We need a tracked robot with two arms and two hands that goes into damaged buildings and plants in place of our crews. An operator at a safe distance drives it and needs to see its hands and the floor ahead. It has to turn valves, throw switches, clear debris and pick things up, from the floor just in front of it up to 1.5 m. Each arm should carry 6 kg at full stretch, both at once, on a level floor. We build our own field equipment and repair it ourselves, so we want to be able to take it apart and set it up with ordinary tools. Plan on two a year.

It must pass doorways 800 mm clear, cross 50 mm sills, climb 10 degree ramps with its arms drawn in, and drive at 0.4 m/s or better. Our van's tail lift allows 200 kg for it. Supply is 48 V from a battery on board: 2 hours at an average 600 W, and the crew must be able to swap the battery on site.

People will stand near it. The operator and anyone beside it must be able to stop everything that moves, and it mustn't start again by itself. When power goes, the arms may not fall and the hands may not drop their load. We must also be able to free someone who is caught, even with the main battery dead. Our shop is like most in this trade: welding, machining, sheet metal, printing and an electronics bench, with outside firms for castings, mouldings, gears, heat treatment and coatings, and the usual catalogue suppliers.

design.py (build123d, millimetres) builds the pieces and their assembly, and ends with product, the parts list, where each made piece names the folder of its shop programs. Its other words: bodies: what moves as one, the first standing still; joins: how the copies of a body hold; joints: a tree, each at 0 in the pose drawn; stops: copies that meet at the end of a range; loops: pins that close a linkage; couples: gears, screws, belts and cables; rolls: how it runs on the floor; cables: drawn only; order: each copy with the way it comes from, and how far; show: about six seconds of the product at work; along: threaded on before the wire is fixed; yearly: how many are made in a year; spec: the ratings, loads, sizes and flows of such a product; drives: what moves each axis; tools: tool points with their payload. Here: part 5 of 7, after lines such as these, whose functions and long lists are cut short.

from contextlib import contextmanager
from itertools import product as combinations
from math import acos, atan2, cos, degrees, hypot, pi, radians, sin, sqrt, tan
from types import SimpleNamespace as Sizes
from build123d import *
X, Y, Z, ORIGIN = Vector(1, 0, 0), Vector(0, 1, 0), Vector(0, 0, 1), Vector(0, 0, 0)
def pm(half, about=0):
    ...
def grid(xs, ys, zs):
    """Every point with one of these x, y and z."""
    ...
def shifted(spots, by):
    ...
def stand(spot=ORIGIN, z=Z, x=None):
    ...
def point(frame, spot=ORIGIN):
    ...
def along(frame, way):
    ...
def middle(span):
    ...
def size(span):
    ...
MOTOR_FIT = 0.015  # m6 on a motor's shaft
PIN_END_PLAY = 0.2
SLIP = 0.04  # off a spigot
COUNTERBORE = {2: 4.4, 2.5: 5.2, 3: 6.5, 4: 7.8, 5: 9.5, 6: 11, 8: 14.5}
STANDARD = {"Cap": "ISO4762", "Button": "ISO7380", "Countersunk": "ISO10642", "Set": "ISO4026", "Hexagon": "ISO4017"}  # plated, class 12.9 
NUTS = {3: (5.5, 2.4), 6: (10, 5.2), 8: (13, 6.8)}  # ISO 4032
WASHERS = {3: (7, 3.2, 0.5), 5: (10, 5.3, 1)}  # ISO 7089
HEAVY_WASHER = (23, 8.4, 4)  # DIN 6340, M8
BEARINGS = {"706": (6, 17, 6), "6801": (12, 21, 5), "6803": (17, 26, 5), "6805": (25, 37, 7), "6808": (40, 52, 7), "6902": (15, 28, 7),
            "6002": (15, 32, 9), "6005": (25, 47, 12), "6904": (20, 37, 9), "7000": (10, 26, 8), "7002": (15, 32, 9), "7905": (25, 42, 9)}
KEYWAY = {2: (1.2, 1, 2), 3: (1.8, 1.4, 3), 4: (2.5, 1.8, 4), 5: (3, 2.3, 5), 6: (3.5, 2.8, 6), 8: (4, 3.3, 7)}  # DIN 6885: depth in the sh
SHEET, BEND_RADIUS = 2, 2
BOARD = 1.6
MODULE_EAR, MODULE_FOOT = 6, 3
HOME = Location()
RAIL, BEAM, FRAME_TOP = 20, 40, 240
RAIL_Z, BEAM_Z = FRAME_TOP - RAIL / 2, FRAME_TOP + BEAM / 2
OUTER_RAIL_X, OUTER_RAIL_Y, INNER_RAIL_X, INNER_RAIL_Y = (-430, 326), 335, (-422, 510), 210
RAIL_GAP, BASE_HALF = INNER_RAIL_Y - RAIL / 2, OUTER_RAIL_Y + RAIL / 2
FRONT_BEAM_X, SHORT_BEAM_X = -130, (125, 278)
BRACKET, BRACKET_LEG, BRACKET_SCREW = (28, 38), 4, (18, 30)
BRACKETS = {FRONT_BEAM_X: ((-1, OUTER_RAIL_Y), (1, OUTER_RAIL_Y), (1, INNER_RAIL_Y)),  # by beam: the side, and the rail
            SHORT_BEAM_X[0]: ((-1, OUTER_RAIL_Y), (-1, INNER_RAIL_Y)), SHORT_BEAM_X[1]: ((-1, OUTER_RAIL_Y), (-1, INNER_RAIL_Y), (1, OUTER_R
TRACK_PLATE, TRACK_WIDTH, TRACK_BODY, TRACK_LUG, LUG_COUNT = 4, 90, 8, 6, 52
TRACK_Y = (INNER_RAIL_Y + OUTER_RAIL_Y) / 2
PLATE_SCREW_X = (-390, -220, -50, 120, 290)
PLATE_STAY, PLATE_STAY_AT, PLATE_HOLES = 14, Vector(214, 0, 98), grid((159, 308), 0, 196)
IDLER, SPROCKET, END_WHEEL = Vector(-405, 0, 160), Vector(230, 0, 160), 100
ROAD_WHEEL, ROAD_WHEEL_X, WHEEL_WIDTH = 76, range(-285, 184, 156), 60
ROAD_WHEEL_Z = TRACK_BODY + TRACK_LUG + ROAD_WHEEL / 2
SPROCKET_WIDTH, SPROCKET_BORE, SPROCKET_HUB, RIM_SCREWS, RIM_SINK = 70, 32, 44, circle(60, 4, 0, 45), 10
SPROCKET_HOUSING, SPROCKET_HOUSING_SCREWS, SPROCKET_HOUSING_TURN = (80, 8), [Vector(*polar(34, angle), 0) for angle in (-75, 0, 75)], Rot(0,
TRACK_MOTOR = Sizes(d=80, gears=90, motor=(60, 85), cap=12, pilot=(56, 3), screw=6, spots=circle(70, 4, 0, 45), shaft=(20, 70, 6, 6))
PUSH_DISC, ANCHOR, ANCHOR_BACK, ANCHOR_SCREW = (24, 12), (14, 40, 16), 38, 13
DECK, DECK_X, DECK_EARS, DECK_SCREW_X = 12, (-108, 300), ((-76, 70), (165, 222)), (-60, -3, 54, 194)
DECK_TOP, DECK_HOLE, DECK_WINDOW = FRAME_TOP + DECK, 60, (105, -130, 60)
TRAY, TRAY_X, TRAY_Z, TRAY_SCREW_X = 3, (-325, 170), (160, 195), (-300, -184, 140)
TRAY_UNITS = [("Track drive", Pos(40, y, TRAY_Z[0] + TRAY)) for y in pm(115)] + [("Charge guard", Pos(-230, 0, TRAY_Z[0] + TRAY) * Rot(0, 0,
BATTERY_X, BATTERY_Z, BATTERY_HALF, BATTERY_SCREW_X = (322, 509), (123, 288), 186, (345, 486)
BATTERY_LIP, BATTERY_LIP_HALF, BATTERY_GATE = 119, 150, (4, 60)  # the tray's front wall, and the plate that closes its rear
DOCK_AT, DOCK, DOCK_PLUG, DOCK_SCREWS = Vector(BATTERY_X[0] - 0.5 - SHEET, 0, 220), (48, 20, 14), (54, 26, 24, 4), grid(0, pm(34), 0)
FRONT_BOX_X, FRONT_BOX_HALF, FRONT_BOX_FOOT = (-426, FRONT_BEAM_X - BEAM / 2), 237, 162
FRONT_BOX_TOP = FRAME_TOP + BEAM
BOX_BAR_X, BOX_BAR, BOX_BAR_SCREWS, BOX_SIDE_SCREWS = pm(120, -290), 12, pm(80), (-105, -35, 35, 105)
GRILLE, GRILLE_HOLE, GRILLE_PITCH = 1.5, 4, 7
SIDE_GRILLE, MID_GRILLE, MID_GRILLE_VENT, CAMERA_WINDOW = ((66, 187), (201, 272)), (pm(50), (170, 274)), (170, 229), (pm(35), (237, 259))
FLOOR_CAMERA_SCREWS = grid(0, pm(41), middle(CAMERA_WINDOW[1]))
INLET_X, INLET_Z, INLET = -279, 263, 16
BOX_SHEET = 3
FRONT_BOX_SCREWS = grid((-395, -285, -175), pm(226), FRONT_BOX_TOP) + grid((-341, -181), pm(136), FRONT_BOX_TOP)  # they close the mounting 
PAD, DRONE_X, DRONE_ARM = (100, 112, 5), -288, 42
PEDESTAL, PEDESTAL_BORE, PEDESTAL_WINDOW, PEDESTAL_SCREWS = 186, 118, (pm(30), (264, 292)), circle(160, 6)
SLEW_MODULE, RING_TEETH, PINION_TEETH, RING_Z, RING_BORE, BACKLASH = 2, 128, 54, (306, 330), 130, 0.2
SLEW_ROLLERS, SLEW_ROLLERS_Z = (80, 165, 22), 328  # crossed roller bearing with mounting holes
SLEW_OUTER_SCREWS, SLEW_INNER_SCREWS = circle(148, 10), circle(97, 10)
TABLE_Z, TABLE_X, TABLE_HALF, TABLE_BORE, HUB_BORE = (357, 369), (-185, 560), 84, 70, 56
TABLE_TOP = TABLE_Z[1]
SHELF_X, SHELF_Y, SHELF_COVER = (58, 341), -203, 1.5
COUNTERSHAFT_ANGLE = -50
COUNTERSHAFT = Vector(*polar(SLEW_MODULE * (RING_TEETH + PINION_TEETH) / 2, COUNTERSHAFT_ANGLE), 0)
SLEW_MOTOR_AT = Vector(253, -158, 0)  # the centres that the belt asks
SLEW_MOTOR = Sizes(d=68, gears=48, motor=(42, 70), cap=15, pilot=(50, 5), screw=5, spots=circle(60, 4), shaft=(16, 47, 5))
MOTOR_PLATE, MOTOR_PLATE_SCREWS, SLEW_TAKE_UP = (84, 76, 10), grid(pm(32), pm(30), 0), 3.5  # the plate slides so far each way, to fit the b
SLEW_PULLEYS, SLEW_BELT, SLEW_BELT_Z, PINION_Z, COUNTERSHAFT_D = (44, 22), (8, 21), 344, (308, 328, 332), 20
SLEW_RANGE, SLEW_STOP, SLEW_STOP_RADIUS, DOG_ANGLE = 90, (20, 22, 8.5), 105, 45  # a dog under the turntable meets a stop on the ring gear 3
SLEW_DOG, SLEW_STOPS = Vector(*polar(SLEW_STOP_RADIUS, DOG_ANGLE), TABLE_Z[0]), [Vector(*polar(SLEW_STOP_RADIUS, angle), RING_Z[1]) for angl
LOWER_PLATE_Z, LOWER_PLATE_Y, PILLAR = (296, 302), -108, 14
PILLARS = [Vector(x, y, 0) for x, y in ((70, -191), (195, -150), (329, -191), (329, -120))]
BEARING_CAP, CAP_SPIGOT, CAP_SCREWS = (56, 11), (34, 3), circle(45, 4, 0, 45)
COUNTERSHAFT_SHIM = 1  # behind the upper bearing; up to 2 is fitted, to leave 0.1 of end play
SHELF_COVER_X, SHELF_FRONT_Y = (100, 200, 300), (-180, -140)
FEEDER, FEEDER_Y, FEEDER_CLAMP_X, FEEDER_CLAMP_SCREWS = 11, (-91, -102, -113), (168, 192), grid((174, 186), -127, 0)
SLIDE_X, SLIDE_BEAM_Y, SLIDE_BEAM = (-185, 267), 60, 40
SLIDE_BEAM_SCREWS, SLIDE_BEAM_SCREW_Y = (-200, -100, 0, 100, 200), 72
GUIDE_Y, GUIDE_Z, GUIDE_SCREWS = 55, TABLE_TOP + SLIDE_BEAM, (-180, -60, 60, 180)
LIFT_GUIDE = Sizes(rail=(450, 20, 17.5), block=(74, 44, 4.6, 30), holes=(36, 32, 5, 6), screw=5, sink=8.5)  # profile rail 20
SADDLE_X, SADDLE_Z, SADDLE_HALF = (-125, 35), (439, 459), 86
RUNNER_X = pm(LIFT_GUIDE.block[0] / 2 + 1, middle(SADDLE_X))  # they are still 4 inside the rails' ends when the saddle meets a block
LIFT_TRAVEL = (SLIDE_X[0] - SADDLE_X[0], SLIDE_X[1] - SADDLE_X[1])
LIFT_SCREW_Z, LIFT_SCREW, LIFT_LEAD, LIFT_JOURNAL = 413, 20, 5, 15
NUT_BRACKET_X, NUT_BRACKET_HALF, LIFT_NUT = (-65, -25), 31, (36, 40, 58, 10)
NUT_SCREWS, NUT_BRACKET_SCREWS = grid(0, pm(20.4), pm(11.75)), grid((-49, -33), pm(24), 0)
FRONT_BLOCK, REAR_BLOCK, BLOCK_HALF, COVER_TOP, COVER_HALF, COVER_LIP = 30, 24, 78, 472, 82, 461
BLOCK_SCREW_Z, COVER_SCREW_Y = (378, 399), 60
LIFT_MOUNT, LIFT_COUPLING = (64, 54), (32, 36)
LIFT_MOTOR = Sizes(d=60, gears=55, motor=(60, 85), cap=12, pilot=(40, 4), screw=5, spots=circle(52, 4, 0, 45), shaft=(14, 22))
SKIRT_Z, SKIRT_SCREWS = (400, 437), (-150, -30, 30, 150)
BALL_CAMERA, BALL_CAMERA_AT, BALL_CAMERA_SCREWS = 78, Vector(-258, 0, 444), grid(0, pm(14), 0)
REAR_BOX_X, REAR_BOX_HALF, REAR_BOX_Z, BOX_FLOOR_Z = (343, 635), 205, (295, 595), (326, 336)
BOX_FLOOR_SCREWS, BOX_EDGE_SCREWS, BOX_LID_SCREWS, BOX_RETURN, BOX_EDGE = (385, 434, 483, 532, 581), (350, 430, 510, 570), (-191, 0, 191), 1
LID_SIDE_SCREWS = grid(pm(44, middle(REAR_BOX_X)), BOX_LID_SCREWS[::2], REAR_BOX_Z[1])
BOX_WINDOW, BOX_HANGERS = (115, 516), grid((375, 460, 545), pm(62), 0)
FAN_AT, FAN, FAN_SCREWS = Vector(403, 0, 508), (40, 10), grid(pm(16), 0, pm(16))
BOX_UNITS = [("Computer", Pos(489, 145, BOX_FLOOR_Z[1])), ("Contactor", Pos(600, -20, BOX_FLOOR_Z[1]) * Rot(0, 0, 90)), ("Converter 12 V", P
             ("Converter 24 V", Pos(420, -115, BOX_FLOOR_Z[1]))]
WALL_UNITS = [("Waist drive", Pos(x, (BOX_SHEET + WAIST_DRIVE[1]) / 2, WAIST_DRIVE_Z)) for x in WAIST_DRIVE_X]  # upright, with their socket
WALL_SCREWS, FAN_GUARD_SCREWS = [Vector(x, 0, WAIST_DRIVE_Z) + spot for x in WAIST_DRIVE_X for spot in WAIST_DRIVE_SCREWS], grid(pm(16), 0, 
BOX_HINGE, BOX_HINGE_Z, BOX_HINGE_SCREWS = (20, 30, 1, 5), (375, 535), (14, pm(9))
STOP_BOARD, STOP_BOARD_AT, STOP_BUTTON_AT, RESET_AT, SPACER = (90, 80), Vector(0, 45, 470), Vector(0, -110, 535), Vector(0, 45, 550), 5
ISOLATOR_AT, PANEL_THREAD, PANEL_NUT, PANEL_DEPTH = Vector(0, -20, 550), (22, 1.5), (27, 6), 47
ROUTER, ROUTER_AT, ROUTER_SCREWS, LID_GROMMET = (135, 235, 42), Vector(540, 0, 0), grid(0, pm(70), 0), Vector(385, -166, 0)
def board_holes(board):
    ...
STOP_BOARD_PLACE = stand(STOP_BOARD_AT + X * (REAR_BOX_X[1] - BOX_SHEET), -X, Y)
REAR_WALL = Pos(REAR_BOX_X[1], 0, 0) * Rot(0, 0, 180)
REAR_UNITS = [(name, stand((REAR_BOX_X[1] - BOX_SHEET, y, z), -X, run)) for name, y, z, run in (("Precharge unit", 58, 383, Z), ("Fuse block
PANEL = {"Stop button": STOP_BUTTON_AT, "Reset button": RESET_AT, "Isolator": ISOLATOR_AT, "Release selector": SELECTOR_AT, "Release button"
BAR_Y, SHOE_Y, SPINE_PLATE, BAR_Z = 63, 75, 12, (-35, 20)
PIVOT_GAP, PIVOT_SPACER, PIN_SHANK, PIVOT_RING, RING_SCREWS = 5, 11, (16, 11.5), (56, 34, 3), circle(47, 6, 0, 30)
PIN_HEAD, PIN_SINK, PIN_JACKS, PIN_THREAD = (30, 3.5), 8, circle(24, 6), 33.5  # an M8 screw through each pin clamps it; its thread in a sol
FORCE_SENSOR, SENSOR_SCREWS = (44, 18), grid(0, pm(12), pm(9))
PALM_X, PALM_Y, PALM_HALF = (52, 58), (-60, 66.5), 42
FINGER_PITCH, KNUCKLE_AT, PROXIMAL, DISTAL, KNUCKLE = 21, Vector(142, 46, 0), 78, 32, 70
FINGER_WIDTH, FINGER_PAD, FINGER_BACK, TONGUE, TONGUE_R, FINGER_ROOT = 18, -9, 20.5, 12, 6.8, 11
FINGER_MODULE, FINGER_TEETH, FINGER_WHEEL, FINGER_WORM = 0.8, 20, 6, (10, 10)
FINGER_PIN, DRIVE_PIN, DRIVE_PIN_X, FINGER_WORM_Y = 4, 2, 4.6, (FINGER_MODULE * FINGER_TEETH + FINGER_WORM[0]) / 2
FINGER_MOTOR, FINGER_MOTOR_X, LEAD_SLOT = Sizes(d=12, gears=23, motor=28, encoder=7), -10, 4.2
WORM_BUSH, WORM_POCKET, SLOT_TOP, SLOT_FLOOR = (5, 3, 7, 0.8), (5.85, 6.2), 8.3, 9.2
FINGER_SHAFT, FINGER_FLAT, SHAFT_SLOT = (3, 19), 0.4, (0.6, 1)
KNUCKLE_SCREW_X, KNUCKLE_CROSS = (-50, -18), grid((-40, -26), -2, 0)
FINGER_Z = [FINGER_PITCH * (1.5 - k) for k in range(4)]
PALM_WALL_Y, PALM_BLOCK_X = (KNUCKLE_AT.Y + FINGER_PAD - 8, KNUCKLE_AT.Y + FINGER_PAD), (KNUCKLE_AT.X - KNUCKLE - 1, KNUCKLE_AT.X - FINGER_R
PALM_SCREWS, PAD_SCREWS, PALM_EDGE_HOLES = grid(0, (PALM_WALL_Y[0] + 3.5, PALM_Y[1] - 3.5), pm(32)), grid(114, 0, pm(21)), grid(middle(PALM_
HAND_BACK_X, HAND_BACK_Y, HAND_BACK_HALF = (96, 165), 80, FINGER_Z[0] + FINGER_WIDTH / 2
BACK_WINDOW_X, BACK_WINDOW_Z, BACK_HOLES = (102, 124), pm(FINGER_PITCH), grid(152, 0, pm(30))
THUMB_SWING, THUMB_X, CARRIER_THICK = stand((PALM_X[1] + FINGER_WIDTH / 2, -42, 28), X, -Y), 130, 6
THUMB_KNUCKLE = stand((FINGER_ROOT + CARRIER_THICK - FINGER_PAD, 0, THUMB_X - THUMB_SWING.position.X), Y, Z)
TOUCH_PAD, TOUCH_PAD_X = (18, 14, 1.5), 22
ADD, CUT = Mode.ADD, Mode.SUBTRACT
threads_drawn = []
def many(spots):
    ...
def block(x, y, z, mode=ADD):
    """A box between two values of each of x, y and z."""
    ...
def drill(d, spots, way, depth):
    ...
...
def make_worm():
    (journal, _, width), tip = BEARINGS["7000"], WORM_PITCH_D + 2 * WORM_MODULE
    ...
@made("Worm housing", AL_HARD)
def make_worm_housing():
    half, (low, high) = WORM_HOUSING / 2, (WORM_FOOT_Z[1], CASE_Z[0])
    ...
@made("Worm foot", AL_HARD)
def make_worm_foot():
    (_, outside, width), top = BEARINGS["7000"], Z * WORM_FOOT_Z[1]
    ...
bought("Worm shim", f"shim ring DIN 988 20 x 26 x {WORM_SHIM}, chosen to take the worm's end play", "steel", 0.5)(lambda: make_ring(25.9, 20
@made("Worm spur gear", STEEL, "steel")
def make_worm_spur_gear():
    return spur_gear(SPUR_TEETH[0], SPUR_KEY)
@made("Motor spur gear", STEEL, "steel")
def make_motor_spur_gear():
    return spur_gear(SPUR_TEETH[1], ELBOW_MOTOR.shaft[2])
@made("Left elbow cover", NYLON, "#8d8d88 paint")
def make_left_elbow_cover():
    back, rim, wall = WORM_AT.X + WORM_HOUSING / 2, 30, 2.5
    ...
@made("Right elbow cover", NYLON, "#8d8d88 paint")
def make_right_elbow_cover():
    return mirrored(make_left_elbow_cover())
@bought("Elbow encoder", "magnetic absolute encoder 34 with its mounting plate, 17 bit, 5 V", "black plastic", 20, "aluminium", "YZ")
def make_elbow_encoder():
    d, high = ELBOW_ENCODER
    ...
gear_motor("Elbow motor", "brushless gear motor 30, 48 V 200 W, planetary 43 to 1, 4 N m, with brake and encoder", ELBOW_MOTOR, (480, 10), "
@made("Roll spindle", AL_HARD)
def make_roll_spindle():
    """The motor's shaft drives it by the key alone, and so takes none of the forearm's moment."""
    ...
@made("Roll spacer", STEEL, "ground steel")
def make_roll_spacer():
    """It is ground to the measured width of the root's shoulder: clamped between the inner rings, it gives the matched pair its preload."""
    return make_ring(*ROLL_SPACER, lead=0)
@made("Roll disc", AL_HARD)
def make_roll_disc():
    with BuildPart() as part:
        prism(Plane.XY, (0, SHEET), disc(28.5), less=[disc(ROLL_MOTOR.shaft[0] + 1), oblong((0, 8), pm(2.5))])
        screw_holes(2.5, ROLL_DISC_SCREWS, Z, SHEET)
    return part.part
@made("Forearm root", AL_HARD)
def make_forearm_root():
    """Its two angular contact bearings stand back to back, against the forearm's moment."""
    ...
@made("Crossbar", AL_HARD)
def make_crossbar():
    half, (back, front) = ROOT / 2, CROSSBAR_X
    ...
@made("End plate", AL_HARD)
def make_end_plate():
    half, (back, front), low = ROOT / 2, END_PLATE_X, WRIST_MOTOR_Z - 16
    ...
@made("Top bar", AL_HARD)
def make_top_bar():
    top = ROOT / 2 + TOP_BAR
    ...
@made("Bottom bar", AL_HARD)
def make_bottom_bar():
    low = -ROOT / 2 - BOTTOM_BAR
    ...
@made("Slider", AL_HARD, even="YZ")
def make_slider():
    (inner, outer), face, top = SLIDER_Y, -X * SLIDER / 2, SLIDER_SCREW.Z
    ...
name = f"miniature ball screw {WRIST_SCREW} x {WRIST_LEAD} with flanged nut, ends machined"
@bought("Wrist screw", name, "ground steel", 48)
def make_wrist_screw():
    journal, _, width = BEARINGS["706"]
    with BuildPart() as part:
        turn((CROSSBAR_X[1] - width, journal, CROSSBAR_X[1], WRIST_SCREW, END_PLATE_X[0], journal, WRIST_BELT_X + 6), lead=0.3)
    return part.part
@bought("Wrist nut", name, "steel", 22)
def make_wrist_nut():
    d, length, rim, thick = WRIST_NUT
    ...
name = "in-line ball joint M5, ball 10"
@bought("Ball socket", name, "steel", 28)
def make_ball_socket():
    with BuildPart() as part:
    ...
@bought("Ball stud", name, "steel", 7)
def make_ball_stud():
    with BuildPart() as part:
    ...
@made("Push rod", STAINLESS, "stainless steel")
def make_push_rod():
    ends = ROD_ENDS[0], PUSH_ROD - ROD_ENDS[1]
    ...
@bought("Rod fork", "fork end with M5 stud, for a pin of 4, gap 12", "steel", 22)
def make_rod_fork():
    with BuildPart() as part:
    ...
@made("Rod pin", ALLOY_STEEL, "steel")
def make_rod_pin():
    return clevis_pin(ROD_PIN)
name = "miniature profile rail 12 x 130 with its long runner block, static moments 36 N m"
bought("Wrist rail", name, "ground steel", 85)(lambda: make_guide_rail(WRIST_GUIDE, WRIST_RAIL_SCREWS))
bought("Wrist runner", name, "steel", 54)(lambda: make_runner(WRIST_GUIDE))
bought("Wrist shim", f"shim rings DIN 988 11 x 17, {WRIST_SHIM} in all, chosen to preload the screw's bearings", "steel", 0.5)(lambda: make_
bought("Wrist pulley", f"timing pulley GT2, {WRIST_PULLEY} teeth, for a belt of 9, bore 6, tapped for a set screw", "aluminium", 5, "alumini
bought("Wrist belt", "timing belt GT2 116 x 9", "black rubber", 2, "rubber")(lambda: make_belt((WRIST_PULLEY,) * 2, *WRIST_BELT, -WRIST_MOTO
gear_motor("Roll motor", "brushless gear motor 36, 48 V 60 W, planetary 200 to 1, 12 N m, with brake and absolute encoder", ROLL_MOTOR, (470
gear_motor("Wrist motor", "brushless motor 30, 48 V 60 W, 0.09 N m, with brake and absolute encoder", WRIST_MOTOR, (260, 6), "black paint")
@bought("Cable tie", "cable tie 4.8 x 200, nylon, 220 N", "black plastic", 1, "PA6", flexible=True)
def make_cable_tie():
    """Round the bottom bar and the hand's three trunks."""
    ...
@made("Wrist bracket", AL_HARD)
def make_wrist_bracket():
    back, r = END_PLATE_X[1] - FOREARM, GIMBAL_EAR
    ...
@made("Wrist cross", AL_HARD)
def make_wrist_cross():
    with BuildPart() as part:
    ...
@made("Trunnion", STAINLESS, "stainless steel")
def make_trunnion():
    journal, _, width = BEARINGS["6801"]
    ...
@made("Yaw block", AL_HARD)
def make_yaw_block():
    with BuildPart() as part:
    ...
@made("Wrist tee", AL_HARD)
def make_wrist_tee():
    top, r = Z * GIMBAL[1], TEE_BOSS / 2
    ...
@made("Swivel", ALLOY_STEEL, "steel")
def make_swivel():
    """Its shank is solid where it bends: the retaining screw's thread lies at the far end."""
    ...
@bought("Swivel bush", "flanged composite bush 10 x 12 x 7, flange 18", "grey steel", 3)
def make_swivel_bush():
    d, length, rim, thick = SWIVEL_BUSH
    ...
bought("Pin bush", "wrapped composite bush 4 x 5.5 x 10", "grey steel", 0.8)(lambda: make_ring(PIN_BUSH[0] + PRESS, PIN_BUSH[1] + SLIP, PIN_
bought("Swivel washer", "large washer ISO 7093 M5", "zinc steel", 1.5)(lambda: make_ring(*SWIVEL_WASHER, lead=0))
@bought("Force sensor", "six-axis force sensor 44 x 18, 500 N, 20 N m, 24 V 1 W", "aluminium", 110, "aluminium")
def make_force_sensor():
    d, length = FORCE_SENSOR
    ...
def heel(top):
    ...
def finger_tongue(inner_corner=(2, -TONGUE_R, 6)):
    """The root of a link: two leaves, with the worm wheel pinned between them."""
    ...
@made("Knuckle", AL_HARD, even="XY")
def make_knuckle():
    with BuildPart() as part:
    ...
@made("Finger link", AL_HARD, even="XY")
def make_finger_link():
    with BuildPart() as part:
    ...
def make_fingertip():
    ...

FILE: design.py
listed("Black fingertip", {**PIECES["Fingertip"], "finish": BLACK}, "XY")(make_fingertip)


@made("Thumb carrier", AL_HARD)
def make_thumb_carrier():
    end = THUMB_KNUCKLE.position.Z - FINGER_ROOT
    with BuildPart() as part:
        block((FINGER_ROOT, FINGER_ROOT + CARRIER_THICK), pm(FINGER_WIDTH / 2), (-TONGUE / 2, end))
        prism(Plane.XY, pm(TONGUE / 2), outline((FINGER_ROOT, 0), (FINGER_ROOT + CARRIER_THICK, 0), (FINGER_ROOT + CARRIER_THICK, 15.5, 3), *heel(15.5)))
        finger_tongue((FINGER_ROOT, -TONGUE_R, 2.2))
        screw_holes(3, grid(FINGER_ROOT, 0, [THUMB_KNUCKLE.position.Z + x for x in KNUCKLE_SCREW_X]), X, CARRIER_THICK, flush=True)
    return part.part


@made("Palm plate", AL_HARD, even="XY")
def make_palm_plate():
    face, thick = X * PALM_X[1], size(PALM_X)
    with BuildPart() as part:
        prism(Plane.YZ, PALM_X, oblong(PALM_Y, pm(PALM_HALF), 3), less=[oblong((-52, -28), pm(14), 5)])
        screw_holes(4, shifted(SENSOR_SCREWS, face), -X, thick, flush=True)
        screw_holes(3, shifted(PALM_SCREWS, face), -X, thick)
        tap(3, PALM_EDGE_HOLES, -Y, 7)
        screw_holes(3, [Vector(face.X, p.Y, z) for p in (point(THUMB_SWING, spot) for spot in KNUCKLE_CROSS) for z in pm(p.Z)], -X, thick)
    return part.part


@made("Palm block", AL_HARD, even="XY")
def make_palm_block():
    (inner, outer), (step_x, end), back = PALM_WALL_Y, PALM_BLOCK_X, PALM_Y[1]
    with BuildPart() as part:
        prism(Plane.XY, pm(PALM_HALF), outline((PALM_X[1], inner), (end, inner), (end, outer), (step_x, outer), (step_x, back), (PALM_X[1], back)))
        tap(3, shifted(PALM_SCREWS, X * PALM_X[1]), X, 9)
        screw_holes(3, grid([KNUCKLE_AT.X + x for x in KNUCKLE_SCREW_X], inner, FINGER_Z), Y, outer - inner, flush=True)
        tap(3, shifted(PAD_SCREWS, Y * inner), Y, outer - inner)
    return part.part


@made("Hand back", AL_SHEET, even="XY")
def make_hand_back():
    """A box over the knuckles, screwed to the outer two. The fingertips' leads go in by its windows."""
    (a, b), half, eaves, low = HAND_BACK_X, HAND_BACK_HALF, HAND_BACK_Y - BEND_RADIUS, PALM_Y[1] + 1
    ear, holes = KNUCKLE_AT + KNUCKLE_CROSS[1] + (6, -5, 0), shifted(KNUCKLE_CROSS, KNUCKLE_AT)
    with BuildPart() as part:
        prism(Plane.YZ, HAND_BACK_X, folded([(low, half), (HAND_BACK_Y, half), (HAND_BACK_Y, -half), (low, -half)]))
        for z in (half, -half - SHEET):
            prism(Plane.XY, (z, z + SHEET), outline((a, eaves), (a, ear.Y, 3), (ear.X, ear.Y, 3), (ear.X, low, 3), (b, low), (b, eaves)))
            screw_holes(3, shifted(holes, Z * z), Z, SHEET)
        prism(Plane.XZ, (-HAND_BACK_Y, -HAND_BACK_Y - SHEET), *(oblong(BACK_WINDOW_X, pm(8, z), 2) for z in BACK_WINDOW_Z), mode=CUT)
        screw_holes(3, shifted(BACK_HOLES, Y * HAND_BACK_Y), Y, SHEET)
    return part.part


@made("Palm pad", NYLON, "black paint", even="XY")
def make_palm_pad():
    y, end = PALM_WALL_Y[0], PALM_BLOCK_X[1]
    with BuildPart() as part:
        prism(Plane.XY, pm(PALM_HALF), outline((82, y), (82, -29, 3), (128, -29, 5), (121, 12, 10), (end, 22, 3), (end, y)))
        prism(Plane.XY, pm(PALM_HALF - 3), outline((85, y), (85, -26), (124, -26), (119, 4), (108, 12), (108, y)), mode=CUT)
        screw_holes(3, shifted(PAD_SCREWS, Y * y), -Y, 6)
        drill(COUNTERBORE[3], shifted(PAD_SCREWS, Y * (y - 6)), -Y, 55)
    return part.part


# Through the worm, at 40 per cent, this gives a joint 2.4 N m, 3 at the peak, and 36 degrees a second without load
name = "coreless DC gear motor 12 x 58: motor 12 x 28, 24 V 4 W, 4 mN m, 12000 rpm; three-stage planetary 12 x 23, 100 to 1, 0.3 N m, peak 0.38 N m; encoder 7 long; long flatted and slotted shaft"


@bought("Finger motor", name, "nickel", 33)
def make_finger_motor():
    """It is bonded into its bore while the bushes centre it by its shaft."""
    m = FINGER_MOTOR
    with BuildPart() as part:
        turn((0, m.d, -m.gears - m.motor, m.d - 1, -m.gears - m.motor - m.encoder), lead=0.2)
        shaft_room(FINGER_SHAFT[0])
    return part.part


@bought("Finger motor shaft", name, "steel", 1)
def make_finger_motor_shaft():
    """A bent joint bares the slot in its end, by which a screwdriver opens the grip without power."""
    d, length = FINGER_SHAFT
    with BuildPart() as part:
        turn((-d / 2, d - 0.01, length), lead=0.2)
        flat(d, FINGER_FLAT + 0.02, (-FINGER_MOTOR_X - FINGER_WORM[1] / 2, length))
        block(pm(d), pm(SHAFT_SLOT[0] / 2), (length - SHAFT_SLOT[1], length), CUT)
    return part.part


@bought("Worm bush", "flanged bronze bush 3 x 5 x 3.8, flange 7", "bronze", 0.5, "bronze")
def make_worm_bush():
    d, length, rim, thick = WORM_BUSH
    with BuildPart() as part:
        turn((-length, d + 0.02, 0, rim, thick), (-length, FINGER_SHAFT[0] + 0.04, thick), lead=0)
        chamfer(part.edges().filter_by(GeomType.CIRCLE).group_by(Axis.Z)[0].sort_by(SortBy.RADIUS)[-1], 0.15)
    return part.part


name = f"worm reducer set, module {FINGER_MODULE}, single start, {FINGER_TEETH} to 1, centres {FINGER_WORM_Y:g}, hardened worm, throated wheel {FINGER_WHEEL} wide in aluminium bronze, self-locking"


@bought("Finger worm", name, "steel", 5.5)
def make_finger_worm():
    """It floats on the shaft's flat, so that its thrust goes into the bushes' flanges."""
    d, length = FINGER_WORM
    with BuildPart() as part:
        turn((-length / 2, d, length / 2), (-length / 2, FINGER_SHAFT[0], length / 2), lead=0)
        flat(FINGER_SHAFT[0], FINGER_FLAT, pm(length / 2), ADD)
    return part.part


@bought("Finger wheel", name, "bronze", 8.5, "bronze", "XY")
def make_finger_wheel():
    with BuildPart() as part:
        prism(Plane.XY, pm(FINGER_WHEEL / 2), disc(FINGER_MODULE * FINGER_TEETH - 0.2), less=[disc(FINGER_PIN + 0.05), disc(DRIVE_PIN, DRIVE_PIN_X)])
    return part.part


@bought("Touch pad", "self-adhesive tactile pressure pad 18 x 14", "dark grey rubber", 0.5, "silicone", "XY")
def make_touch_pad():
    with BuildPart() as part:
        prism(Plane.XZ, (-FINGER_PAD, TOUCH_PAD[2] - FINGER_PAD), oblong(pm(TOUCH_PAD[0] / 2, TOUCH_PAD_X), pm(TOUCH_PAD[1] / 2), 2))
    return part.part


# ======================================================================== Putting together
PLACES, BODIES, FINGER_JOINTS = {}, {"base": []}, {}
JOINS, JOINTS, STOPS, LOOPS, COUPLES, DRIVES, TOOLS, ROLLING, CABLES, ORDER = ([] for _ in range(10))
now = Sizes(body="base", steps=ORDER, right=False, groups=0)


def image(v):
    """Limbs are laid out as left ones; the right ones are their images in y = 0."""
    return Vector(v.X, -v.Y, v.Z) if now.right else v


def numbers(v):
    return [round(c, 5) for c in image(v)]


@contextmanager
def setting(**values):
    before = {key: getattr(now, key) for key in values}
    vars(now).update(values)
    yield
    vars(now).update(before)


def on(body):
    return setting(body=body)


def step(copies, frame, come, travel, **words):
    """`come` is a way in `frame`, or a list of straight moves from the place outward."""
    if isinstance(come, list):
        way = {"path": [numbers(along(frame, move)) for move in come]}
    else:
        way = {"from": numbers(along(frame, come).normalized()), "travel": round(travel, 1)} if come is not None else {}
    now.steps.append({"put": copies, **way, **words})


@contextmanager
def group(title, frame, come=Z, travel=150):
    """What is built aside first, and then comes from `come` in `frame`."""
    now.groups += 1
    name, steps = f"{title} {now.groups}", []
    with setting(steps=steps):
        yield
    now.steps.append({"group": name, "steps": steps})
    step(["@" + name], frame, come, travel)


def copy_of(piece, place, body=None):
    if now.right:
        even = MIRROR_PLANE[piece]
        x, z = image(along(place, -X if even == "YZ" else X)), image(along(place, -Z if even == "XY" else Z))
        place = stand(image(place.position), z, x)
    PLACES.setdefault(piece, []).append(place)
    name = f"{piece}-{len(PLACES[piece])}"
    BODIES.setdefault(body or now.body, []).append(name)
    return name


def put(piece, place, come=Z, travel=100, body=None, **joins):
    """One copy, which comes from `come` in its own axes; joins are given as press=copy, glue=copy."""
    name = copy_of(piece, place, body)
    step([name], place, come, travel)
    JOINS.extend([name, other, how] for how, other in joins.items())
    return name


def put_unit(fixed, moving, place, moving_body, come=Z, travel=100, moving_place=None):
    pair = [copy_of(fixed, place), copy_of(moving, moving_place or place, moving_body)]
    step(pair, place, come, travel)
    return pair


def put_round(piece, place, how="wound"):
    """A belt or strap, which is laid on where it runs."""
    name = copy_of(piece, place)
    step([name], place, None, 0, in_place=how)
    return name


def put_motor(name, place, shaft_body, come=-Z, travel=80, turned=0):
    return put_unit(name, name + " shaft", place, shaft_body, come, travel, place * Rot(0, 0, turned))


def put_modules(frame, layout, length, **words):
    for name, place in layout:
        put(name, frame * place, travel=MODULES[name][2] + 60)
        screws("Cap", MODULE_SCREW[name], length, frame * place, grid(pm(MODULES[name][0] / 2 + MODULE_EAR), 0, MODULE_FOOT), -Z, **words)


def sided(name):
    return ("Right " if now.right else "Left ") + name


def side(name):
    return ("right " if now.right else "left ") + name


def sides():
    """Runs a loop's body for the left and for the right."""
    for right in (False, True):
        with setting(right=right):
            yield right


def join(a, b, how="press"):
    JOINS.append([a, b, how])


def screws(kind, m, length, frame, spots, way, sink=0, body=None, bring=None, over=0, **words):
    """Screws driven along `way`, with their heads `sink` under `spots`; in a tight place they are first brought in from the side."""
    piece = f"{kind} screw M{m}x{length}"
    listed(piece, {"bought": f"{STANDARD[kind]} M{m}x{length}", "finish": "zinc steel"}, "XZ")(lambda: make_screw(kind, m, length))
    names = [copy_of(piece, frame * stand(spot + way * sink, -way), body) for spot in many(spots)]
    step(names, frame, -way if bring is None else [-way * (length + sink + over + 2), bring], length + sink + over + 2, **words)
    return names


def set_screw(m, length, frame, tip, way, deep, body=None):
    """A set screw whose tip bears at `tip`, `deep` under the mouth of its hole."""
    screws("Set", m, length, frame, tip - way * length, way, body=body, over=deep - length)


def put_pulley(piece, place, body, shaft, screw, deep):
    """A pulley, and its set screw (thread, length) on a shaft of this diameter."""
    pulley = put(piece, place, travel=45, body=body)
    set_screw(*screw, place, -X * shaft / 2, X, deep, body)
    return pulley


def nuts(m, frame, spots, way, travel=10):
    """Nuts that stand on `spots` and rise along `way`."""
    listed(f"Nut M{m}", {"bought": f"ISO4032 M{m}", "finish": "zinc steel"}, "XZ")(lambda: make_nut(m, *NUTS[m]))
    step([copy_of(f"Nut M{m}", frame * stand(spot, way, Y)) for spot in many(spots)], frame, way, travel)


def washers(frame, spots, way, bring=None, m=3):
    listed(f"Washer M{m}", {"bought": f"ISO7089 M{m}", "finish": "zinc steel"}, "XZ")(lambda: make_ring(*WASHERS[m], lead=0))
    step([copy_of(f"Washer M{m}", frame * stand(spot, way)) for spot in spots], frame, way if bring is None else [way * 18, bring], 5)


def bearing(number, place, housing, shaft_body, shaft=None, come=Z, travel=30):
    """A ball bearing standing on `place`; gives the inner ring. Without a housing to join, its outer ring floats."""
    bore, outside, width = BEARINGS[number]
    sold = {"bought": f"angular contact ball bearing {number}, {bore} x {outside} x {width}" if number[0] == "7" else f"BEARING {number}", "finish": "steel"}
    if number in ("6803", "6808", "6904"):
        sold["bought"] = f"sealed ball bearing {number}, {bore} x {outside} x {width}"
    if number == "7905":
        sold["bought"] += ", matched for a light preload back to back"
    listed(f"Bearing {number} outer", dict(sold), "XZ")(lambda: make_ring(outside, race(number) + 0.1, width))
    listed(f"Bearing {number} inner", dict(sold), "XZ")(lambda: make_ring(race(number), bore, width))
    outer, inner = put_unit(f"Bearing {number} outer", f"Bearing {number} inner", place, shaft_body, come, travel)
    if housing:
        join(outer, housing)
    if shaft:
        join(inner, shaft)
    return inner


def dowel(d, length, place, come=Z, over=0, **joins):
    piece = f"Dowel {d}x{length}"
    listed(piece, {"bought": f"ISO2338 {d}x{length}", "finish": "steel"}, "XZ")(lambda: make_ring(d, 0, length))
    return put(piece, place, come, length + over + 5, **joins)


def put_clevis_pin(piece, pin, place, clip, come):
    """A pin from +Z of `place`, and its clip, which comes from `come`."""
    shaft = put(piece, place, travel=pin.grip + 10)
    put(clip, place * Pos(0, 0, -pin.grip / 2 - PIN_END_PLAY - pin.clip.slot), come, 8, snap=shaft)


def key(d, width, z, frame, shaft, travel=15, **words):
    length = round(abs(z[1] - z[0]))
    piece = f"Key {width}x{length}"
    bought(piece, f"parallel key DIN 6885 A {width} x {KEYWAY[width][2]} x {length}", "steel", round(width * KEYWAY[width][2] * length * 0.0074, 1))(lambda: make_key(d, width, length))
    return put(piece, frame * Pos(0, 0, sum(z) / 2), X, travel, press=shaft, **words)


def hinge(name, parent, child, frame, axis=Z, limits=None, pose=0, **words):
    JOINTS.append({"name": name, "type": "hinge", "on": parent, "moves": child, "at": numbers(frame.position), "axis": numbers(along(frame, -axis if now.right else axis)),
                   **({"range": [round(v - pose, 2) for v in limits]} if limits else {}), **words})


def slide(name, parent, child, frame, axis, limits=None):
    JOINTS.append({"name": name, "type": "slide", "on": parent, "moves": child, "at": numbers(frame.position), "axis": numbers(along(frame, axis)), **({"range": list(limits)} if limits else {})})


def loop(a, b, frame, axis=Z, at=(0,)):
    LOOPS.extend({"between": [a, b], "at": numbers(point(frame, axis * t)), "axis": numbers(along(frame, axis))} for t in at)


def couple(follows, drive, between, ratio=None, **words):
    COUPLES.append({"follows": follows, "drive": drive, "between": list(between), **({"ratio": ratio} if ratio else {}), **words})


def drive(joint, motor, rated, peak, speed, brake=True, **words):
    DRIVES.append({"joint": joint, "by": list(motor), "rated": rated, "peak": peak, "speed": speed, "brake": brake, **words})


def cable(d, *through, finish="black rubber"):
    """Each point is (body, frame, spot) or (body, frame, spot, direction); without a direction the cable runs on toward the next."""
    spots = [point(p[1], p[2]) for p in through]
    ways = [along(p[1], Vector(p[3])) if len(p) > 3 else spots[min(k + 1, len(spots) - 1)] - spots[max(k - 1, 0)] for k, p in enumerate(through)]
    CABLES.append({"d": d, "finish": finish, "through": [[p[0], numbers(spot), numbers(way.normalized())] for p, spot, way in zip(through, spots, ways)]})


def copies(piece):
    """All copies of a piece in their places."""
    threads_drawn.clear()
    shape = MAKERS[piece]()
    if threads_drawn and "bought" in PIECES[piece]:
        PIECES[piece]["threads"] = list(threads_drawn)
    return [place * shape for place in PLACES[piece]]


def slot_nuts(spots, outward, run, travel):
    step([copy_of("Slot nut", stand(spot, outward, run)) for spot in spots], HOME, run, travel)


def rail_nuts(y, more):
    """Nuts in a rail's top slot: for the brackets on it, and for more."""
    feet = [x + way * (BEAM / 2 + BRACKET_SCREW[0]) for x, brackets in BRACKETS.items() for way, rail in brackets if rail == y]
    slot_nuts(grid(feet + more, -y, FRAME_TOP), Z, X, size(INNER_RAIL_X))


def build_track():
    centre, sprocket_body = Pos(0, -TRACK_Y, 0), side("sprocket")
    across = lambda spot, y=-TRACK_Y: stand((spot.X, y, spot.Z), -Y, X)
    inner_face, outer_face = -RAIL_GAP - RAIL, RAIL / 2 - OUTER_RAIL_Y
    wheels = [("Idler wheel", side("idler"), IDLER)] + [("Road wheel", side(f"road wheel {k + 1}"), Vector(x, 0, ROAD_WHEEL_Z)) for k, x in enumerate(ROAD_WHEEL_X)]

    def axle_screws(y, out):
        screws("Button", 8, 16, HOME, grid(ROAD_WHEEL_X, y, ROAD_WHEEL_Z), -out)
        screws("Cap", 8, 20, HOME, PLATE_STAY_AT + Y * y, -out)
        face = stand((IDLER.X, y, IDLER.Z), out, X)
        put("Push disc", face, travel=20)
        screws("Button", 8, 30, face, (0, 0, PUSH_DISC[1]), -Z)
        put("Tension anchor", face * Pos(ANCHOR_BACK, 0, 0), travel=20)
        screws("Cap", 4, 20, face, grid(ANCHOR_BACK, pm(ANCHOR_SCREW), ANCHOR[2]), -Z)
        with group("tension screw", face, X, 40):
            screws("Hexagon", 6, 50, face, (PUSH_DISC[0] / 2 + 50, 0, ANCHOR[2] / 2), -X)
            nuts(6, face, (ANCHOR_BACK + ANCHOR[0] / 2 + NUTS[6][1], 0, ANCHOR[2] / 2), -X, 45)

    put("Inner rail", stand((middle(INNER_RAIL_X), -INNER_RAIL_Y, RAIL_Z), X, Z))
    rail_nuts(INNER_RAIL_Y, [*DECK_SCREW_X, *(middle(BOX_BAR_X) + x for x in BOX_BAR_SCREWS)])
    slot_nuts(grid(PLATE_SCREW_X, inner_face, RAIL_Z), -Y, X, size(INNER_RAIL_X))
    slot_nuts(grid(BATTERY_SCREW_X, -RAIL_GAP, RAIL_Z), Y, X, size(BATTERY_X))
    put("Inner track plate", Pos(0, inner_face - TRACK_PLATE / 2, 0), -Y, 20)
    screws("Button", 5, 10, HOME, grid(PLATE_SCREW_X, inner_face - TRACK_PLATE, RAIL_Z), Y)
    mount = across(SPROCKET, inner_face)
    motor = put_motor("Track motor", mount, sprocket_body)
    screws("Button", 6, 12, mount, shifted(TRACK_MOTOR.spots, Z * TRACK_PLATE), -Z)
    with on(sprocket_body):
        with group("sprocket", mount, Z, 100):
            sprocket = put("Sprocket", across(SPROCKET), press=motor[1])
            put("Sprocket rim", across(SPROCKET), -Z, 30)
            screws("Cap", 5, 25, across(SPROCKET), shifted(RIM_SCREWS, -Z * SPROCKET_WIDTH / 2), Z, RIM_SINK)
        put("Shaft washer", mount * Pos(0, 0, TRACK_MOTOR.shaft[1]), travel=40)
        screws("Cap", 6, 16, mount, (0, 0, TRACK_MOTOR.shaft[1] + 3), -Z, over=12)
    housing = across(SPROCKET, outer_face + TRACK_PLATE + SPROCKET_HOUSING[1]) * SPROCKET_HOUSING_TURN
    with group("sprocket bearing", mount, Z, 20):
        bearing("6808", housing, put("Sprocket housing", housing), sprocket_body, sprocket, -Z)
    hinge(sprocket_body, "base", sprocket_body, mount)
    drive(sprocket_body, motor, 57, 120, 530)
    rims = []
    for piece, body, spot in wheels:
        place = across(spot)
        with group("wheel", place, Z, 30):
            rims.append(put(piece, place, body=body))
            with on(body):
                rings = [bearing("6002", place * Rot(turned, 0, 0) * Pos(0, 0, WHEEL_WIDTH / 2 - BEARINGS["6002"][2]), rims[-1], "base") for turned in (0, 180)]
            axle = put("Wheel axle", place, -Z, 100, press=rings[0])
            join(axle, rings[1])
            put("Axle sleeve", place, travel=25)
        hinge(body, "base", body, place)
    put("Plate stay", across(PLATE_STAY_AT, inner_face - TRACK_PLATE), travel=20)
    axle_screws(inner_face, Y)
    track = put_round("Track", centre)
    for (_, body, _), rim in zip(wheels, rims):
        couple(body, sprocket_body, (rim, sprocket), belt=track)
    with group("outer side", HOME, -Y, 30):
        put("Outer rail", stand((middle(OUTER_RAIL_X), -OUTER_RAIL_Y, RAIL_Z), X, Z))
        rail_nuts(OUTER_RAIL_Y, [])
        slot_nuts(grid(PLATE_SCREW_X, outer_face, RAIL_Z), Y, X, size(OUTER_RAIL_X))
        put("Outer track plate", Pos(0, outer_face + TRACK_PLATE / 2, 0), Y, 20)
        screws("Button", 5, 10, HOME, grid(PLATE_SCREW_X, outer_face + TRACK_PLATE, RAIL_Z), -Y)
    axle_screws(outer_face, -Y)
    screws("Button", 5, 12, housing, shifted(SPROCKET_HOUSING_SCREWS, Z * (SPROCKET_HOUSING[1] + TRACK_PLATE)), -Z)
    ROLLING.append([sprocket_body, track])


def build_beam(piece, x, span, ends):
    """A beam with its brackets and caps; `ends` are -1 for the left, and 1 for the right."""
    feet = [(way, stand((x + way * BEAM / 2, end * y, FRAME_TOP), Z, X * way)) for way, y in BRACKETS[x] for end in ends]
    with group("beam", HOME, Z, 60):
        beam = put(piece, stand((x, middle(span), BEAM_Z), Y, X))
        for way in (-1, 1):
            if spots := [point(foot, Z * BRACKET_SCREW[1]) for w, foot in feet if w == way]:
                slot_nuts(spots, X * way, Y, size(span))
        for _, foot in feet:
            put("Gusset bracket", foot, X, 20)
            screws("Cap", 5, 10, foot, (BRACKET_LEG, 0, BRACKET_SCREW[1]), -X)
        for end in ends:
            put("Beam cap", stand((x, end * BASE_HALF, BEAM_Z), Y * end, X), travel=15, press=beam)
    screws("Cap", 5, 10, HOME, [point(foot, (BRACKET_SCREW[0], 0, BRACKET_LEG)) for _, foot in feet], -Z)


def build_base():
    put("Deck", HOME)
    put("Pedestal", HOME, travel=20)
    screws("Cap", 6, 25, HOME, shifted(PEDESTAL_SCREWS, Z * FRAME_TOP), Z)
    for right in sides():
        with group("track unit", HOME, -Y, 220):
            build_track()
        screws("Cap", 5, 16, HOME, grid(DECK_SCREW_X, -INNER_RAIL_Y, DECK_TOP), -Z, 2)
        if not right:
            with group("drive tray", HOME, Y, 450):
                put("Drive tray", HOME)
                put_modules(HOME, TRAY_UNITS, 6)
        for x in SHORT_BEAM_X:
            build_beam("Short beam", x, (-BASE_HALF, -RAIL_GAP), (-1,))
        put("Box bar", Pos(middle(BOX_BAR_X), 0, 0), travel=20)
        screws("Cap", 5, 12, Pos(middle(BOX_BAR_X), 0, 0), grid(BOX_BAR_SCREWS, -INNER_RAIL_Y, FRAME_TOP + BOX_BAR), -Z, 6)
    build_beam("Front beam", FRONT_BEAM_X, pm(BASE_HALF), (-1, 1))
    with group("battery tray", HOME, X, 200):
        put("Battery tray", HOME)
        put("Battery plug", Pos(DOCK_AT), -X, 20)
        screws("Cap", 3, 6, Pos(DOCK_AT), shifted(DOCK_SCREWS, -X * DOCK_PLUG[3]), X)
    for _ in sides():
        screws("Button", 4, 8, HOME, grid(TRAY_SCREW_X, TRAY - RAIL_GAP - RAIL, TRAY_Z[1] - 10), -Y)
        screws("Button", 5, 8, HOME, grid(BATTERY_SCREW_X, SHEET - RAIL_GAP, RAIL_Z), -Y)


def build_battery():
    """It goes in last and comes out first, from behind, wherever the slew stands."""
    battery = put("Battery", HOME, X, 340)
    join(put_round("Battery strap", HOME, "threaded"), battery, "tie")
    put("Battery gate", HOME, X, 20)
    screws("Cap", 5, 16, HOME, grid(INNER_RAIL_X[1] + BATTERY_GATE[0], pm(INNER_RAIL_Y), RAIL_Z), -X)


def build_front_box():
    front = Pos(FRONT_BOX_X[0], 0, 0)
    with group("front box", HOME, -X, 300):
        box = put("Front box", HOME)
        put("Side grille", front, -X, 20)
        with group("middle grille", HOME, -X, 40):
            put("Middle grille", front)
            put("Floor camera", front, X, 20)
            screws("Button", 3, 6, front, shifted(FLOOR_CAMERA_SCREWS, -X * GRILLE), X)
        screws("Button", 3, 5, front, grille_screws(SIDE_GRILLE, -GRILLE) + grille_screws(MID_GRILLE, -GRILLE), X)
        screws("Button", 3, 4, HOME, FRONT_BOX_SCREWS, -Z)
        inlet = stand((INLET_X, -FRONT_BOX_HALF, INLET_Z), -Y, X)
        put("Charging socket", inlet, travel=25)
        put("Charging socket nut", inlet * Pos(0, 0, -BOX_SHEET - 2), -Z, 15)
    for _ in sides():
        screws("Button", 4, 10, HOME, grid([middle(BOX_BAR_X) + x for x in BOX_SIDE_SCREWS], -FRONT_BOX_HALF, FRAME_TOP + BOX_BAR / 2), Y)
    pad = put("Drone pad", Pos(DRONE_X, 0, FRONT_BOX_TOP), travel=20, glue=box)
    put("Drone", Pos(DRONE_X, 0, FRONT_BOX_TOP + PAD[2]), travel=20, rests=pad)


def put_board(piece, board, place, bring=None, over=0):
    step([copy_of("Board spacer", place * Pos(spot)) for spot in board_holes(board)], place, Z, 20)
    put(piece, place * Pos(0, 0, SPACER), travel=30)
    washers(place, shifted(board_holes(board), Z * (SPACER + BOARD)), Z, bring)
    screws("Cap", 3, 10, place, shifted(board_holes(board), Z * (SPACER + BOARD + WASHERS[3][2])), -Z, bring=bring, over=over)


def build_slew():
    gear = put("Ring gear", HOME, travel=20)
    rollers = Pos(0, 0, SLEW_ROLLERS_Z)
    put_unit("Slew rollers outer", "Slew rollers inner", rollers, "turntable", travel=20)
    screws("Cap", 5, 50, rollers, shifted(SLEW_OUTER_SCREWS, Z * SLEW_ROLLERS[2]), -Z, 5.4)
    shaft_place = Pos(COUNTERSHAFT) * Rot(0, 0, meshing(0, RING_TEETH, COUNTERSHAFT_ANGLE, PINION_TEETH))
    plate, motor_place = Pos(SLEW_MOTOR_AT + Z * TABLE_TOP), stand(SLEW_MOTOR_AT + Z * (TABLE_TOP + MOTOR_PLATE[2]), -Z, X)
    caps = [stand(COUNTERSHAFT + Z * z, way, X) for z, way in ((TABLE_TOP, Z), (LOWER_PLATE_Z[0], -Z))]

    def bearing_cap(place, shim=0):
        with group("bearing cap", place, Z, 25):
            cap = put("Bearing cap", place)
            ring = place * Pos(0, 0, -CAP_SPIGOT[1] - shim)
            if shim:
                put("Countershaft shim", ring * Pos(0, 0, BEARINGS["6902"][2]), -Z, 15)
            inner = bearing("6902", ring, cap, "countershaft", come=-Z)
        screws("Cap", 4, 12, place, shifted(CAP_SCREWS, Z * BEARING_CAP[1]), -Z, 4)
        return inner

    def slew_stop(place):
        put("Slew stop", place, travel=15)
        screws("Cap", 8, 25, place, Z * SLEW_STOP[1], -Z, SLEW_STOP[2])

    for spot in SLEW_STOPS:
        slew_stop(Pos(spot))
    with on("turntable"):
        put("Slew hub", HOME, travel=20)
        with group("turntable", HOME, Z, 30):
            put("Turntable", HOME)
            slew_stop(stand(SLEW_DOG, -Z, X))
            top_ring = bearing_cap(caps[0], COUNTERSHAFT_SHIM)
            with group("slew motor", HOME, Z, 50):
                put("Slew motor plate", plate)
                motor = put_motor("Slew motor", motor_place, "slew motor", travel=60)
                screws("Countersunk", 5, 18, plate, SLEW_MOTOR.spots, Z)
            washers(plate, shifted(MOTOR_PLATE_SCREWS, Z * MOTOR_PLATE[2]), Z, m=5)
            screws("Cap", 5, 22, plate, shifted(MOTOR_PLATE_SCREWS, Z * (MOTOR_PLATE[2] + WASHERS[5][2])), -Z)
            small = put_pulley("Slew motor pulley", motor_place * Pos(0, 0, motor_place.position.Z - SLEW_BELT_Z), "slew motor", SLEW_MOTOR.shaft[0] + MOTOR_FIT, (6, 10), 20)
            with on("countershaft"), group("countershaft", HOME, -Z, 50):
                shaft = put("Countershaft", shaft_place)
                key(COUNTERSHAFT_D, 6, pm(20, PINION_Z[2]), shaft_place, shaft)
                pinion = put("Slew pinion", shaft_place, travel=80, press=shaft)
                large = put_pulley("Slew pulley", shaft_place * Pos(0, 0, SLEW_BELT_Z), "countershaft", COUNTERSHAFT_D - SLIP / 2, (6, 10), 46)
            join(top_ring, shaft)
            belt = put_round("Slew belt", stand(COUNTERSHAFT + Z * SLEW_BELT_Z, Z, SLEW_MOTOR_AT - COUNTERSHAFT))
            step([copy_of("Pillar", Pos(spot + Z * LOWER_PLATE_Z[1])) for spot in PILLARS], HOME, -Z, 70)
            screws("Countersunk", 6, 25, HOME, shifted(PILLARS, Z * TABLE_TOP), -Z)
            put("Lower plate", HOME, -Z, 25)
            screws("Button", 6, 16, HOME, shifted(PILLARS, Z * LOWER_PLATE_Z[0]), Z)
            join(bearing_cap(caps[1]), shaft)
        screws("Cap", 5, 25, HOME, shifted(SLEW_INNER_SCREWS, Z * TABLE_TOP), -Z, 5.5)
        put("Feeder clamp", HOME, travel=15)
        screws("Cap", 4, 18, HOME, shifted(FEEDER_CLAMP_SCREWS, Z * (TABLE_TOP + FEEDER + 5)), -Z, 4.4)
        put("Gear case cover", HOME, -X - Y, 15)
        screws("Button", 3, 8, HOME, grid(SHELF_COVER_X, SHELF_Y - SHELF_COVER, middle(TABLE_Z)), Y)
        screws("Button", 3, 8, HOME, grid(SHELF_X[0] - SHELF_COVER, SHELF_FRONT_Y, middle(TABLE_Z)), X)
    hinge("slew", "base", "turntable", rollers, limits=pm(SLEW_RANGE))
    hinge("countershaft", "turntable", "countershaft", shaft_place)
    hinge("slew motor", "turntable", "slew motor", Pos(SLEW_MOTOR_AT + Z * SLEW_BELT_Z))
    couple("countershaft", "slew", (pinion, gear), RING_TEETH / PINION_TEETH)
    couple("slew motor", "countershaft", (small, large), belt=belt)
    drive("slew", motor, 130, 260, 20)

def build_lift():
    centre, axis = Pos(middle(SLIDE_X), 0, 0), stand((0, 0, LIFT_SCREW_Z), X, Z)
    front, back = SLIDE_X[0] - FRONT_BLOCK, SLIDE_X[1] + REAR_BLOCK
    for _ in sides():
        put("Slide beam", centre, travel=30)
        screws("Cap", 6, 30, centre, grid(SLIDE_BEAM_SCREWS, -SLIDE_BEAM_SCREW_Y, GUIDE_Z), -Z, 20)
        rail = centre * Pos(0, -GUIDE_Y, GUIDE_Z)
        runners = [copy_of("Lift runner", Pos(x, -GUIDE_Y, GUIDE_Z) * Rot(0, 0, turned), "carriage") for x, turned in zip(RUNNER_X, (180, 0))]
        step([copy_of("Lift rail", rail), *runners], HOME, Z, 40)
        screws("Cap", 5, 20, rail, grid(GUIDE_SCREWS, 0, LIFT_GUIDE.rail[2]), -Z, LIFT_GUIDE.sink, aside={runners[1]: [45, 0, 0]})
    with on("carriage"):
        with group("saddle", HOME, Z, 70):
            put("Nut bracket", HOME)
            nut, screw = put_unit("Lift nut", "Lift screw", axis * Pos(0, 0, NUT_BRACKET_X[0]), "lift screw", -Z, 400, axis)
            screws("Cap", 6, 20, HOME, shifted(NUT_SCREWS, Vector(NUT_BRACKET_X[0] - LIFT_NUT[3], 0, LIFT_SCREW_Z)), X)
            put("Saddle", HOME, travel=20)
            screws("Cap", 6, 20, HOME, shifted(NUT_BRACKET_SCREWS, Z * SADDLE_Z[1]), -Z, 9)
        screws("Cap", 5, 16, HOME, [at + spot for at in grid(RUNNER_X, pm(GUIDE_Y), 0) for spot in runner_screws(LIFT_GUIDE, SADDLE_Z[1])], -Z, 9)
    bearing("6002", axis * Pos(0, 0, SLIDE_X[0] - BEARINGS["6002"][2]), None, "lift screw", screw, -Z)
    with group("front block", HOME, -X, 40):
        put("Front block", HOME)
        put("Ball camera", Pos(BALL_CAMERA_AT), -X, 20)
        screws("Cap", 4, 20, HOME, shifted(BALL_CAMERA_SCREWS, Vector(SLIDE_X[0], 0, BALL_CAMERA_AT.Z)), -X, 16)
    screws("Cap", 8, 30, HOME, grid(front, pm(GUIDE_Y), BLOCK_SCREW_Z), X, FRONT_BLOCK - 15)
    rear = put("Rear block", HOME, X, 70)
    screws("Cap", 8, 30, HOME, grid(back, pm(GUIDE_Y), BLOCK_SCREW_Z), -X, REAR_BLOCK - 15)
    for k in (2, 1):
        bearing("7002", axis * Pos(0, 0, back - k * BEARINGS["7002"][2]), rear, "lift screw", screw, travel=60)
    with on("lift screw"):
        put("Bearing nut", axis * Pos(0, 0, back), travel=40)
    put("Lift motor mount", axis * Pos(0, 0, back), travel=40)
    motor_place = axis * Pos(0, 0, back + LIFT_MOUNT[1]) * Rot(180, 0, 0)
    with group("lift motor", axis, Z, 60):
        motor = put_motor("Lift motor", motor_place, "lift screw")
        coupling = put("Lift coupling", axis * Pos(0, 0, back + 12), -Z, 30, "lift screw", clamp=motor[1])
    join(coupling, screw, "clamp")
    screws("Cap", 5, 80, axis, shifted(LIFT_MOTOR.spots, Z * SLIDE_X[1]), Z, 6)
    put("Slide cover", HOME, travel=30)
    screws("Button", 4, 8, HOME, grid((front + FRONT_BLOCK / 2, back - REAR_BLOCK / 2), pm(COVER_SCREW_Y), COVER_TOP), -Z)
    for _ in sides():
        skirt = centre * Pos(0, -SLIDE_BEAM_Y - SLIDE_BEAM / 2 - SHEET / 2, 0)
        put("Slide skirt", skirt, -Y, 10)
        screws("Button", 3, 6, skirt, grid(SKIRT_SCREWS, -SHEET / 2, SKIRT_Z[0] + 5), Y)
    slide("lift", "turntable", "carriage", Pos(middle(SADDLE_X), 0, SADDLE_Z[0]), X, LIFT_TRAVEL)
    STOPS.extend({"joint": "lift", "at": at, "between": ["Saddle-1", f"{name} block-1"]} for at, name in zip(LIFT_TRAVEL, ("Front", "Rear")))
    hinge("lift screw", "turntable", "lift screw", axis)
    couple("lift screw", "lift", (screw, nut), -360 / LIFT_LEAD, unit=True)
    drive("lift", motor, 4000, 6000, 80)


def put_switch(piece, place, wall):
    put(piece, place, travel=50)
    put("Panel nut", place * Pos(0, 0, -wall - PANEL_NUT[1]), -Z, 50)


def build_rear_box():
    with group("box floor", HOME, X, 330):
        put("Box floor", HOME)
        put_modules(HOME, BOX_UNITS[:1] + BOX_UNITS[2:], 10)
    step([copy_of("Box hanger", Pos(spot)) for spot in BOX_HANGERS], HOME, X, 320)
    screws("Cap", 6, 40, HOME, shifted(BOX_HANGERS, Z * TABLE_TOP), -Z)
    put_modules(HOME, BOX_UNITS[1:2], 10)
    for right in sides():
        wall = Pos(0, BOX_SHEET / 2 - REAR_BOX_HALF, 0)
        with group("box side", HOME, -Y, 80):
            put(sided("box side"), wall)
            if not right:
                put("Fan", wall * Pos(FAN_AT + Y * BOX_SHEET / 2), Y, 20)
                screws("Button", 3, 10, wall, shifted(FAN_SCREWS, FAN_AT - Y * BOX_SHEET / 2), Y)
                screws("Button", 3, 4, wall, shifted(FAN_GUARD_SCREWS, FAN_AT - Y * BOX_SHEET / 2), Y)
                for name, place in WALL_UNITS:
                    put(name, wall * place, Y, 20)
                screws("Button", 3, 8, wall, shifted(WALL_SCREWS, -Y * BOX_SHEET / 2), Y)
        screws("Cap", 5, 14, HOME, grid(BOX_FLOOR_SCREWS, -REAR_BOX_HALF, middle(BOX_FLOOR_Z)), Y)
    put("Box front wall", Pos(REAR_BOX_X[0], 0, 0), travel=320)
    with group("rear wall", HOME, X, 60):
        put("Box rear wall", REAR_WALL)
        put_board("Stop board", STOP_BOARD, STOP_BOARD_PLACE)
        for piece, at in PANEL.items():
            put_switch(piece, stand(at + X * REAR_BOX_X[1], X, Z), BOX_SHEET)
        put_modules(HOME, REAR_UNITS, 6)
    for _ in sides():
        screws("Button", 3, 6, HOME, grid(box_edge_x(), -REAR_BOX_HALF, BOX_EDGE_SCREWS), Y)
        for corner in (Pos(REAR_BOX_X[1], -REAR_BOX_HALF, z) for z in BOX_HINGE_Z):
            put("Box hinge", corner, X - Y, 15)
            screws("Button", 3, 4, corner, grid(-BOX_HINGE_SCREWS[0], -BOX_HINGE[2], BOX_HINGE_SCREWS[1]), Y)
            screws("Button", 3, 4, corner, grid(BOX_HINGE[2], BOX_HINGE_SCREWS[0], BOX_HINGE_SCREWS[1]), -X)
    top = Pos(0, 0, REAR_BOX_Z[1])
    with group("lid", HOME, Z, 30):
        lid = put("Box lid", HOME)
        put("Router", top * Pos(ROUTER_AT + Z * SHEET), travel=20)
        screws("Button", 4, 8, top, shifted(ROUTER_SCREWS, ROUTER_AT), Z)
        put("Grommet", top * Pos(LID_GROMMET), travel=15, snap=lid)
    screws("Button", 3, 5, Pos(0, 0, SHEET), grid(box_edge_x(), BOX_LID_SCREWS, REAR_BOX_Z[1]) + LID_SIDE_SCREWS, -Z)


def pivot_bearing(place, housing, pin_body):
    """The bearing and the ring of a pivot; `place` stands on the face of its pin's host."""
    top = PIVOT_SPACER + BEARINGS["6904"][2]
    inner = bearing("6904", place * Pos(0, 0, PIVOT_SPACER), housing, pin_body)
    put("Pivot ring", place * Pos(0, 0, top), travel=25)
    screws("Button", 3, 8, place, shifted(RING_SCREWS, Z * (top + PIVOT_RING[2])), -Z)
    put("Pivot spacer", place, -Z, 25, pin_body)
    return inner


def pivot_pin(place, inner, body, nut=False):
    """A pin and its screw, which ends in the host's thread or, behind a plate, in a nut."""
    with on(body):
        put("Pivot pin", place, travel=45, press=inner)
        screws("Cap", 8, 40 if nut else 45, place, Z * (PIVOT_SPACER + BEARINGS["6904"][2] + PIN_HEAD[1]), -Z, PIN_SINK)
        if nut:
            put("Heavy washer", place * Pos(0, 0, -SPINE_PLATE - HEAVY_WASHER[2]), -Z, 15)
            nuts(8, place, -Z * (SPINE_PLATE + HEAVY_WASHER[2]), -Z, 12)
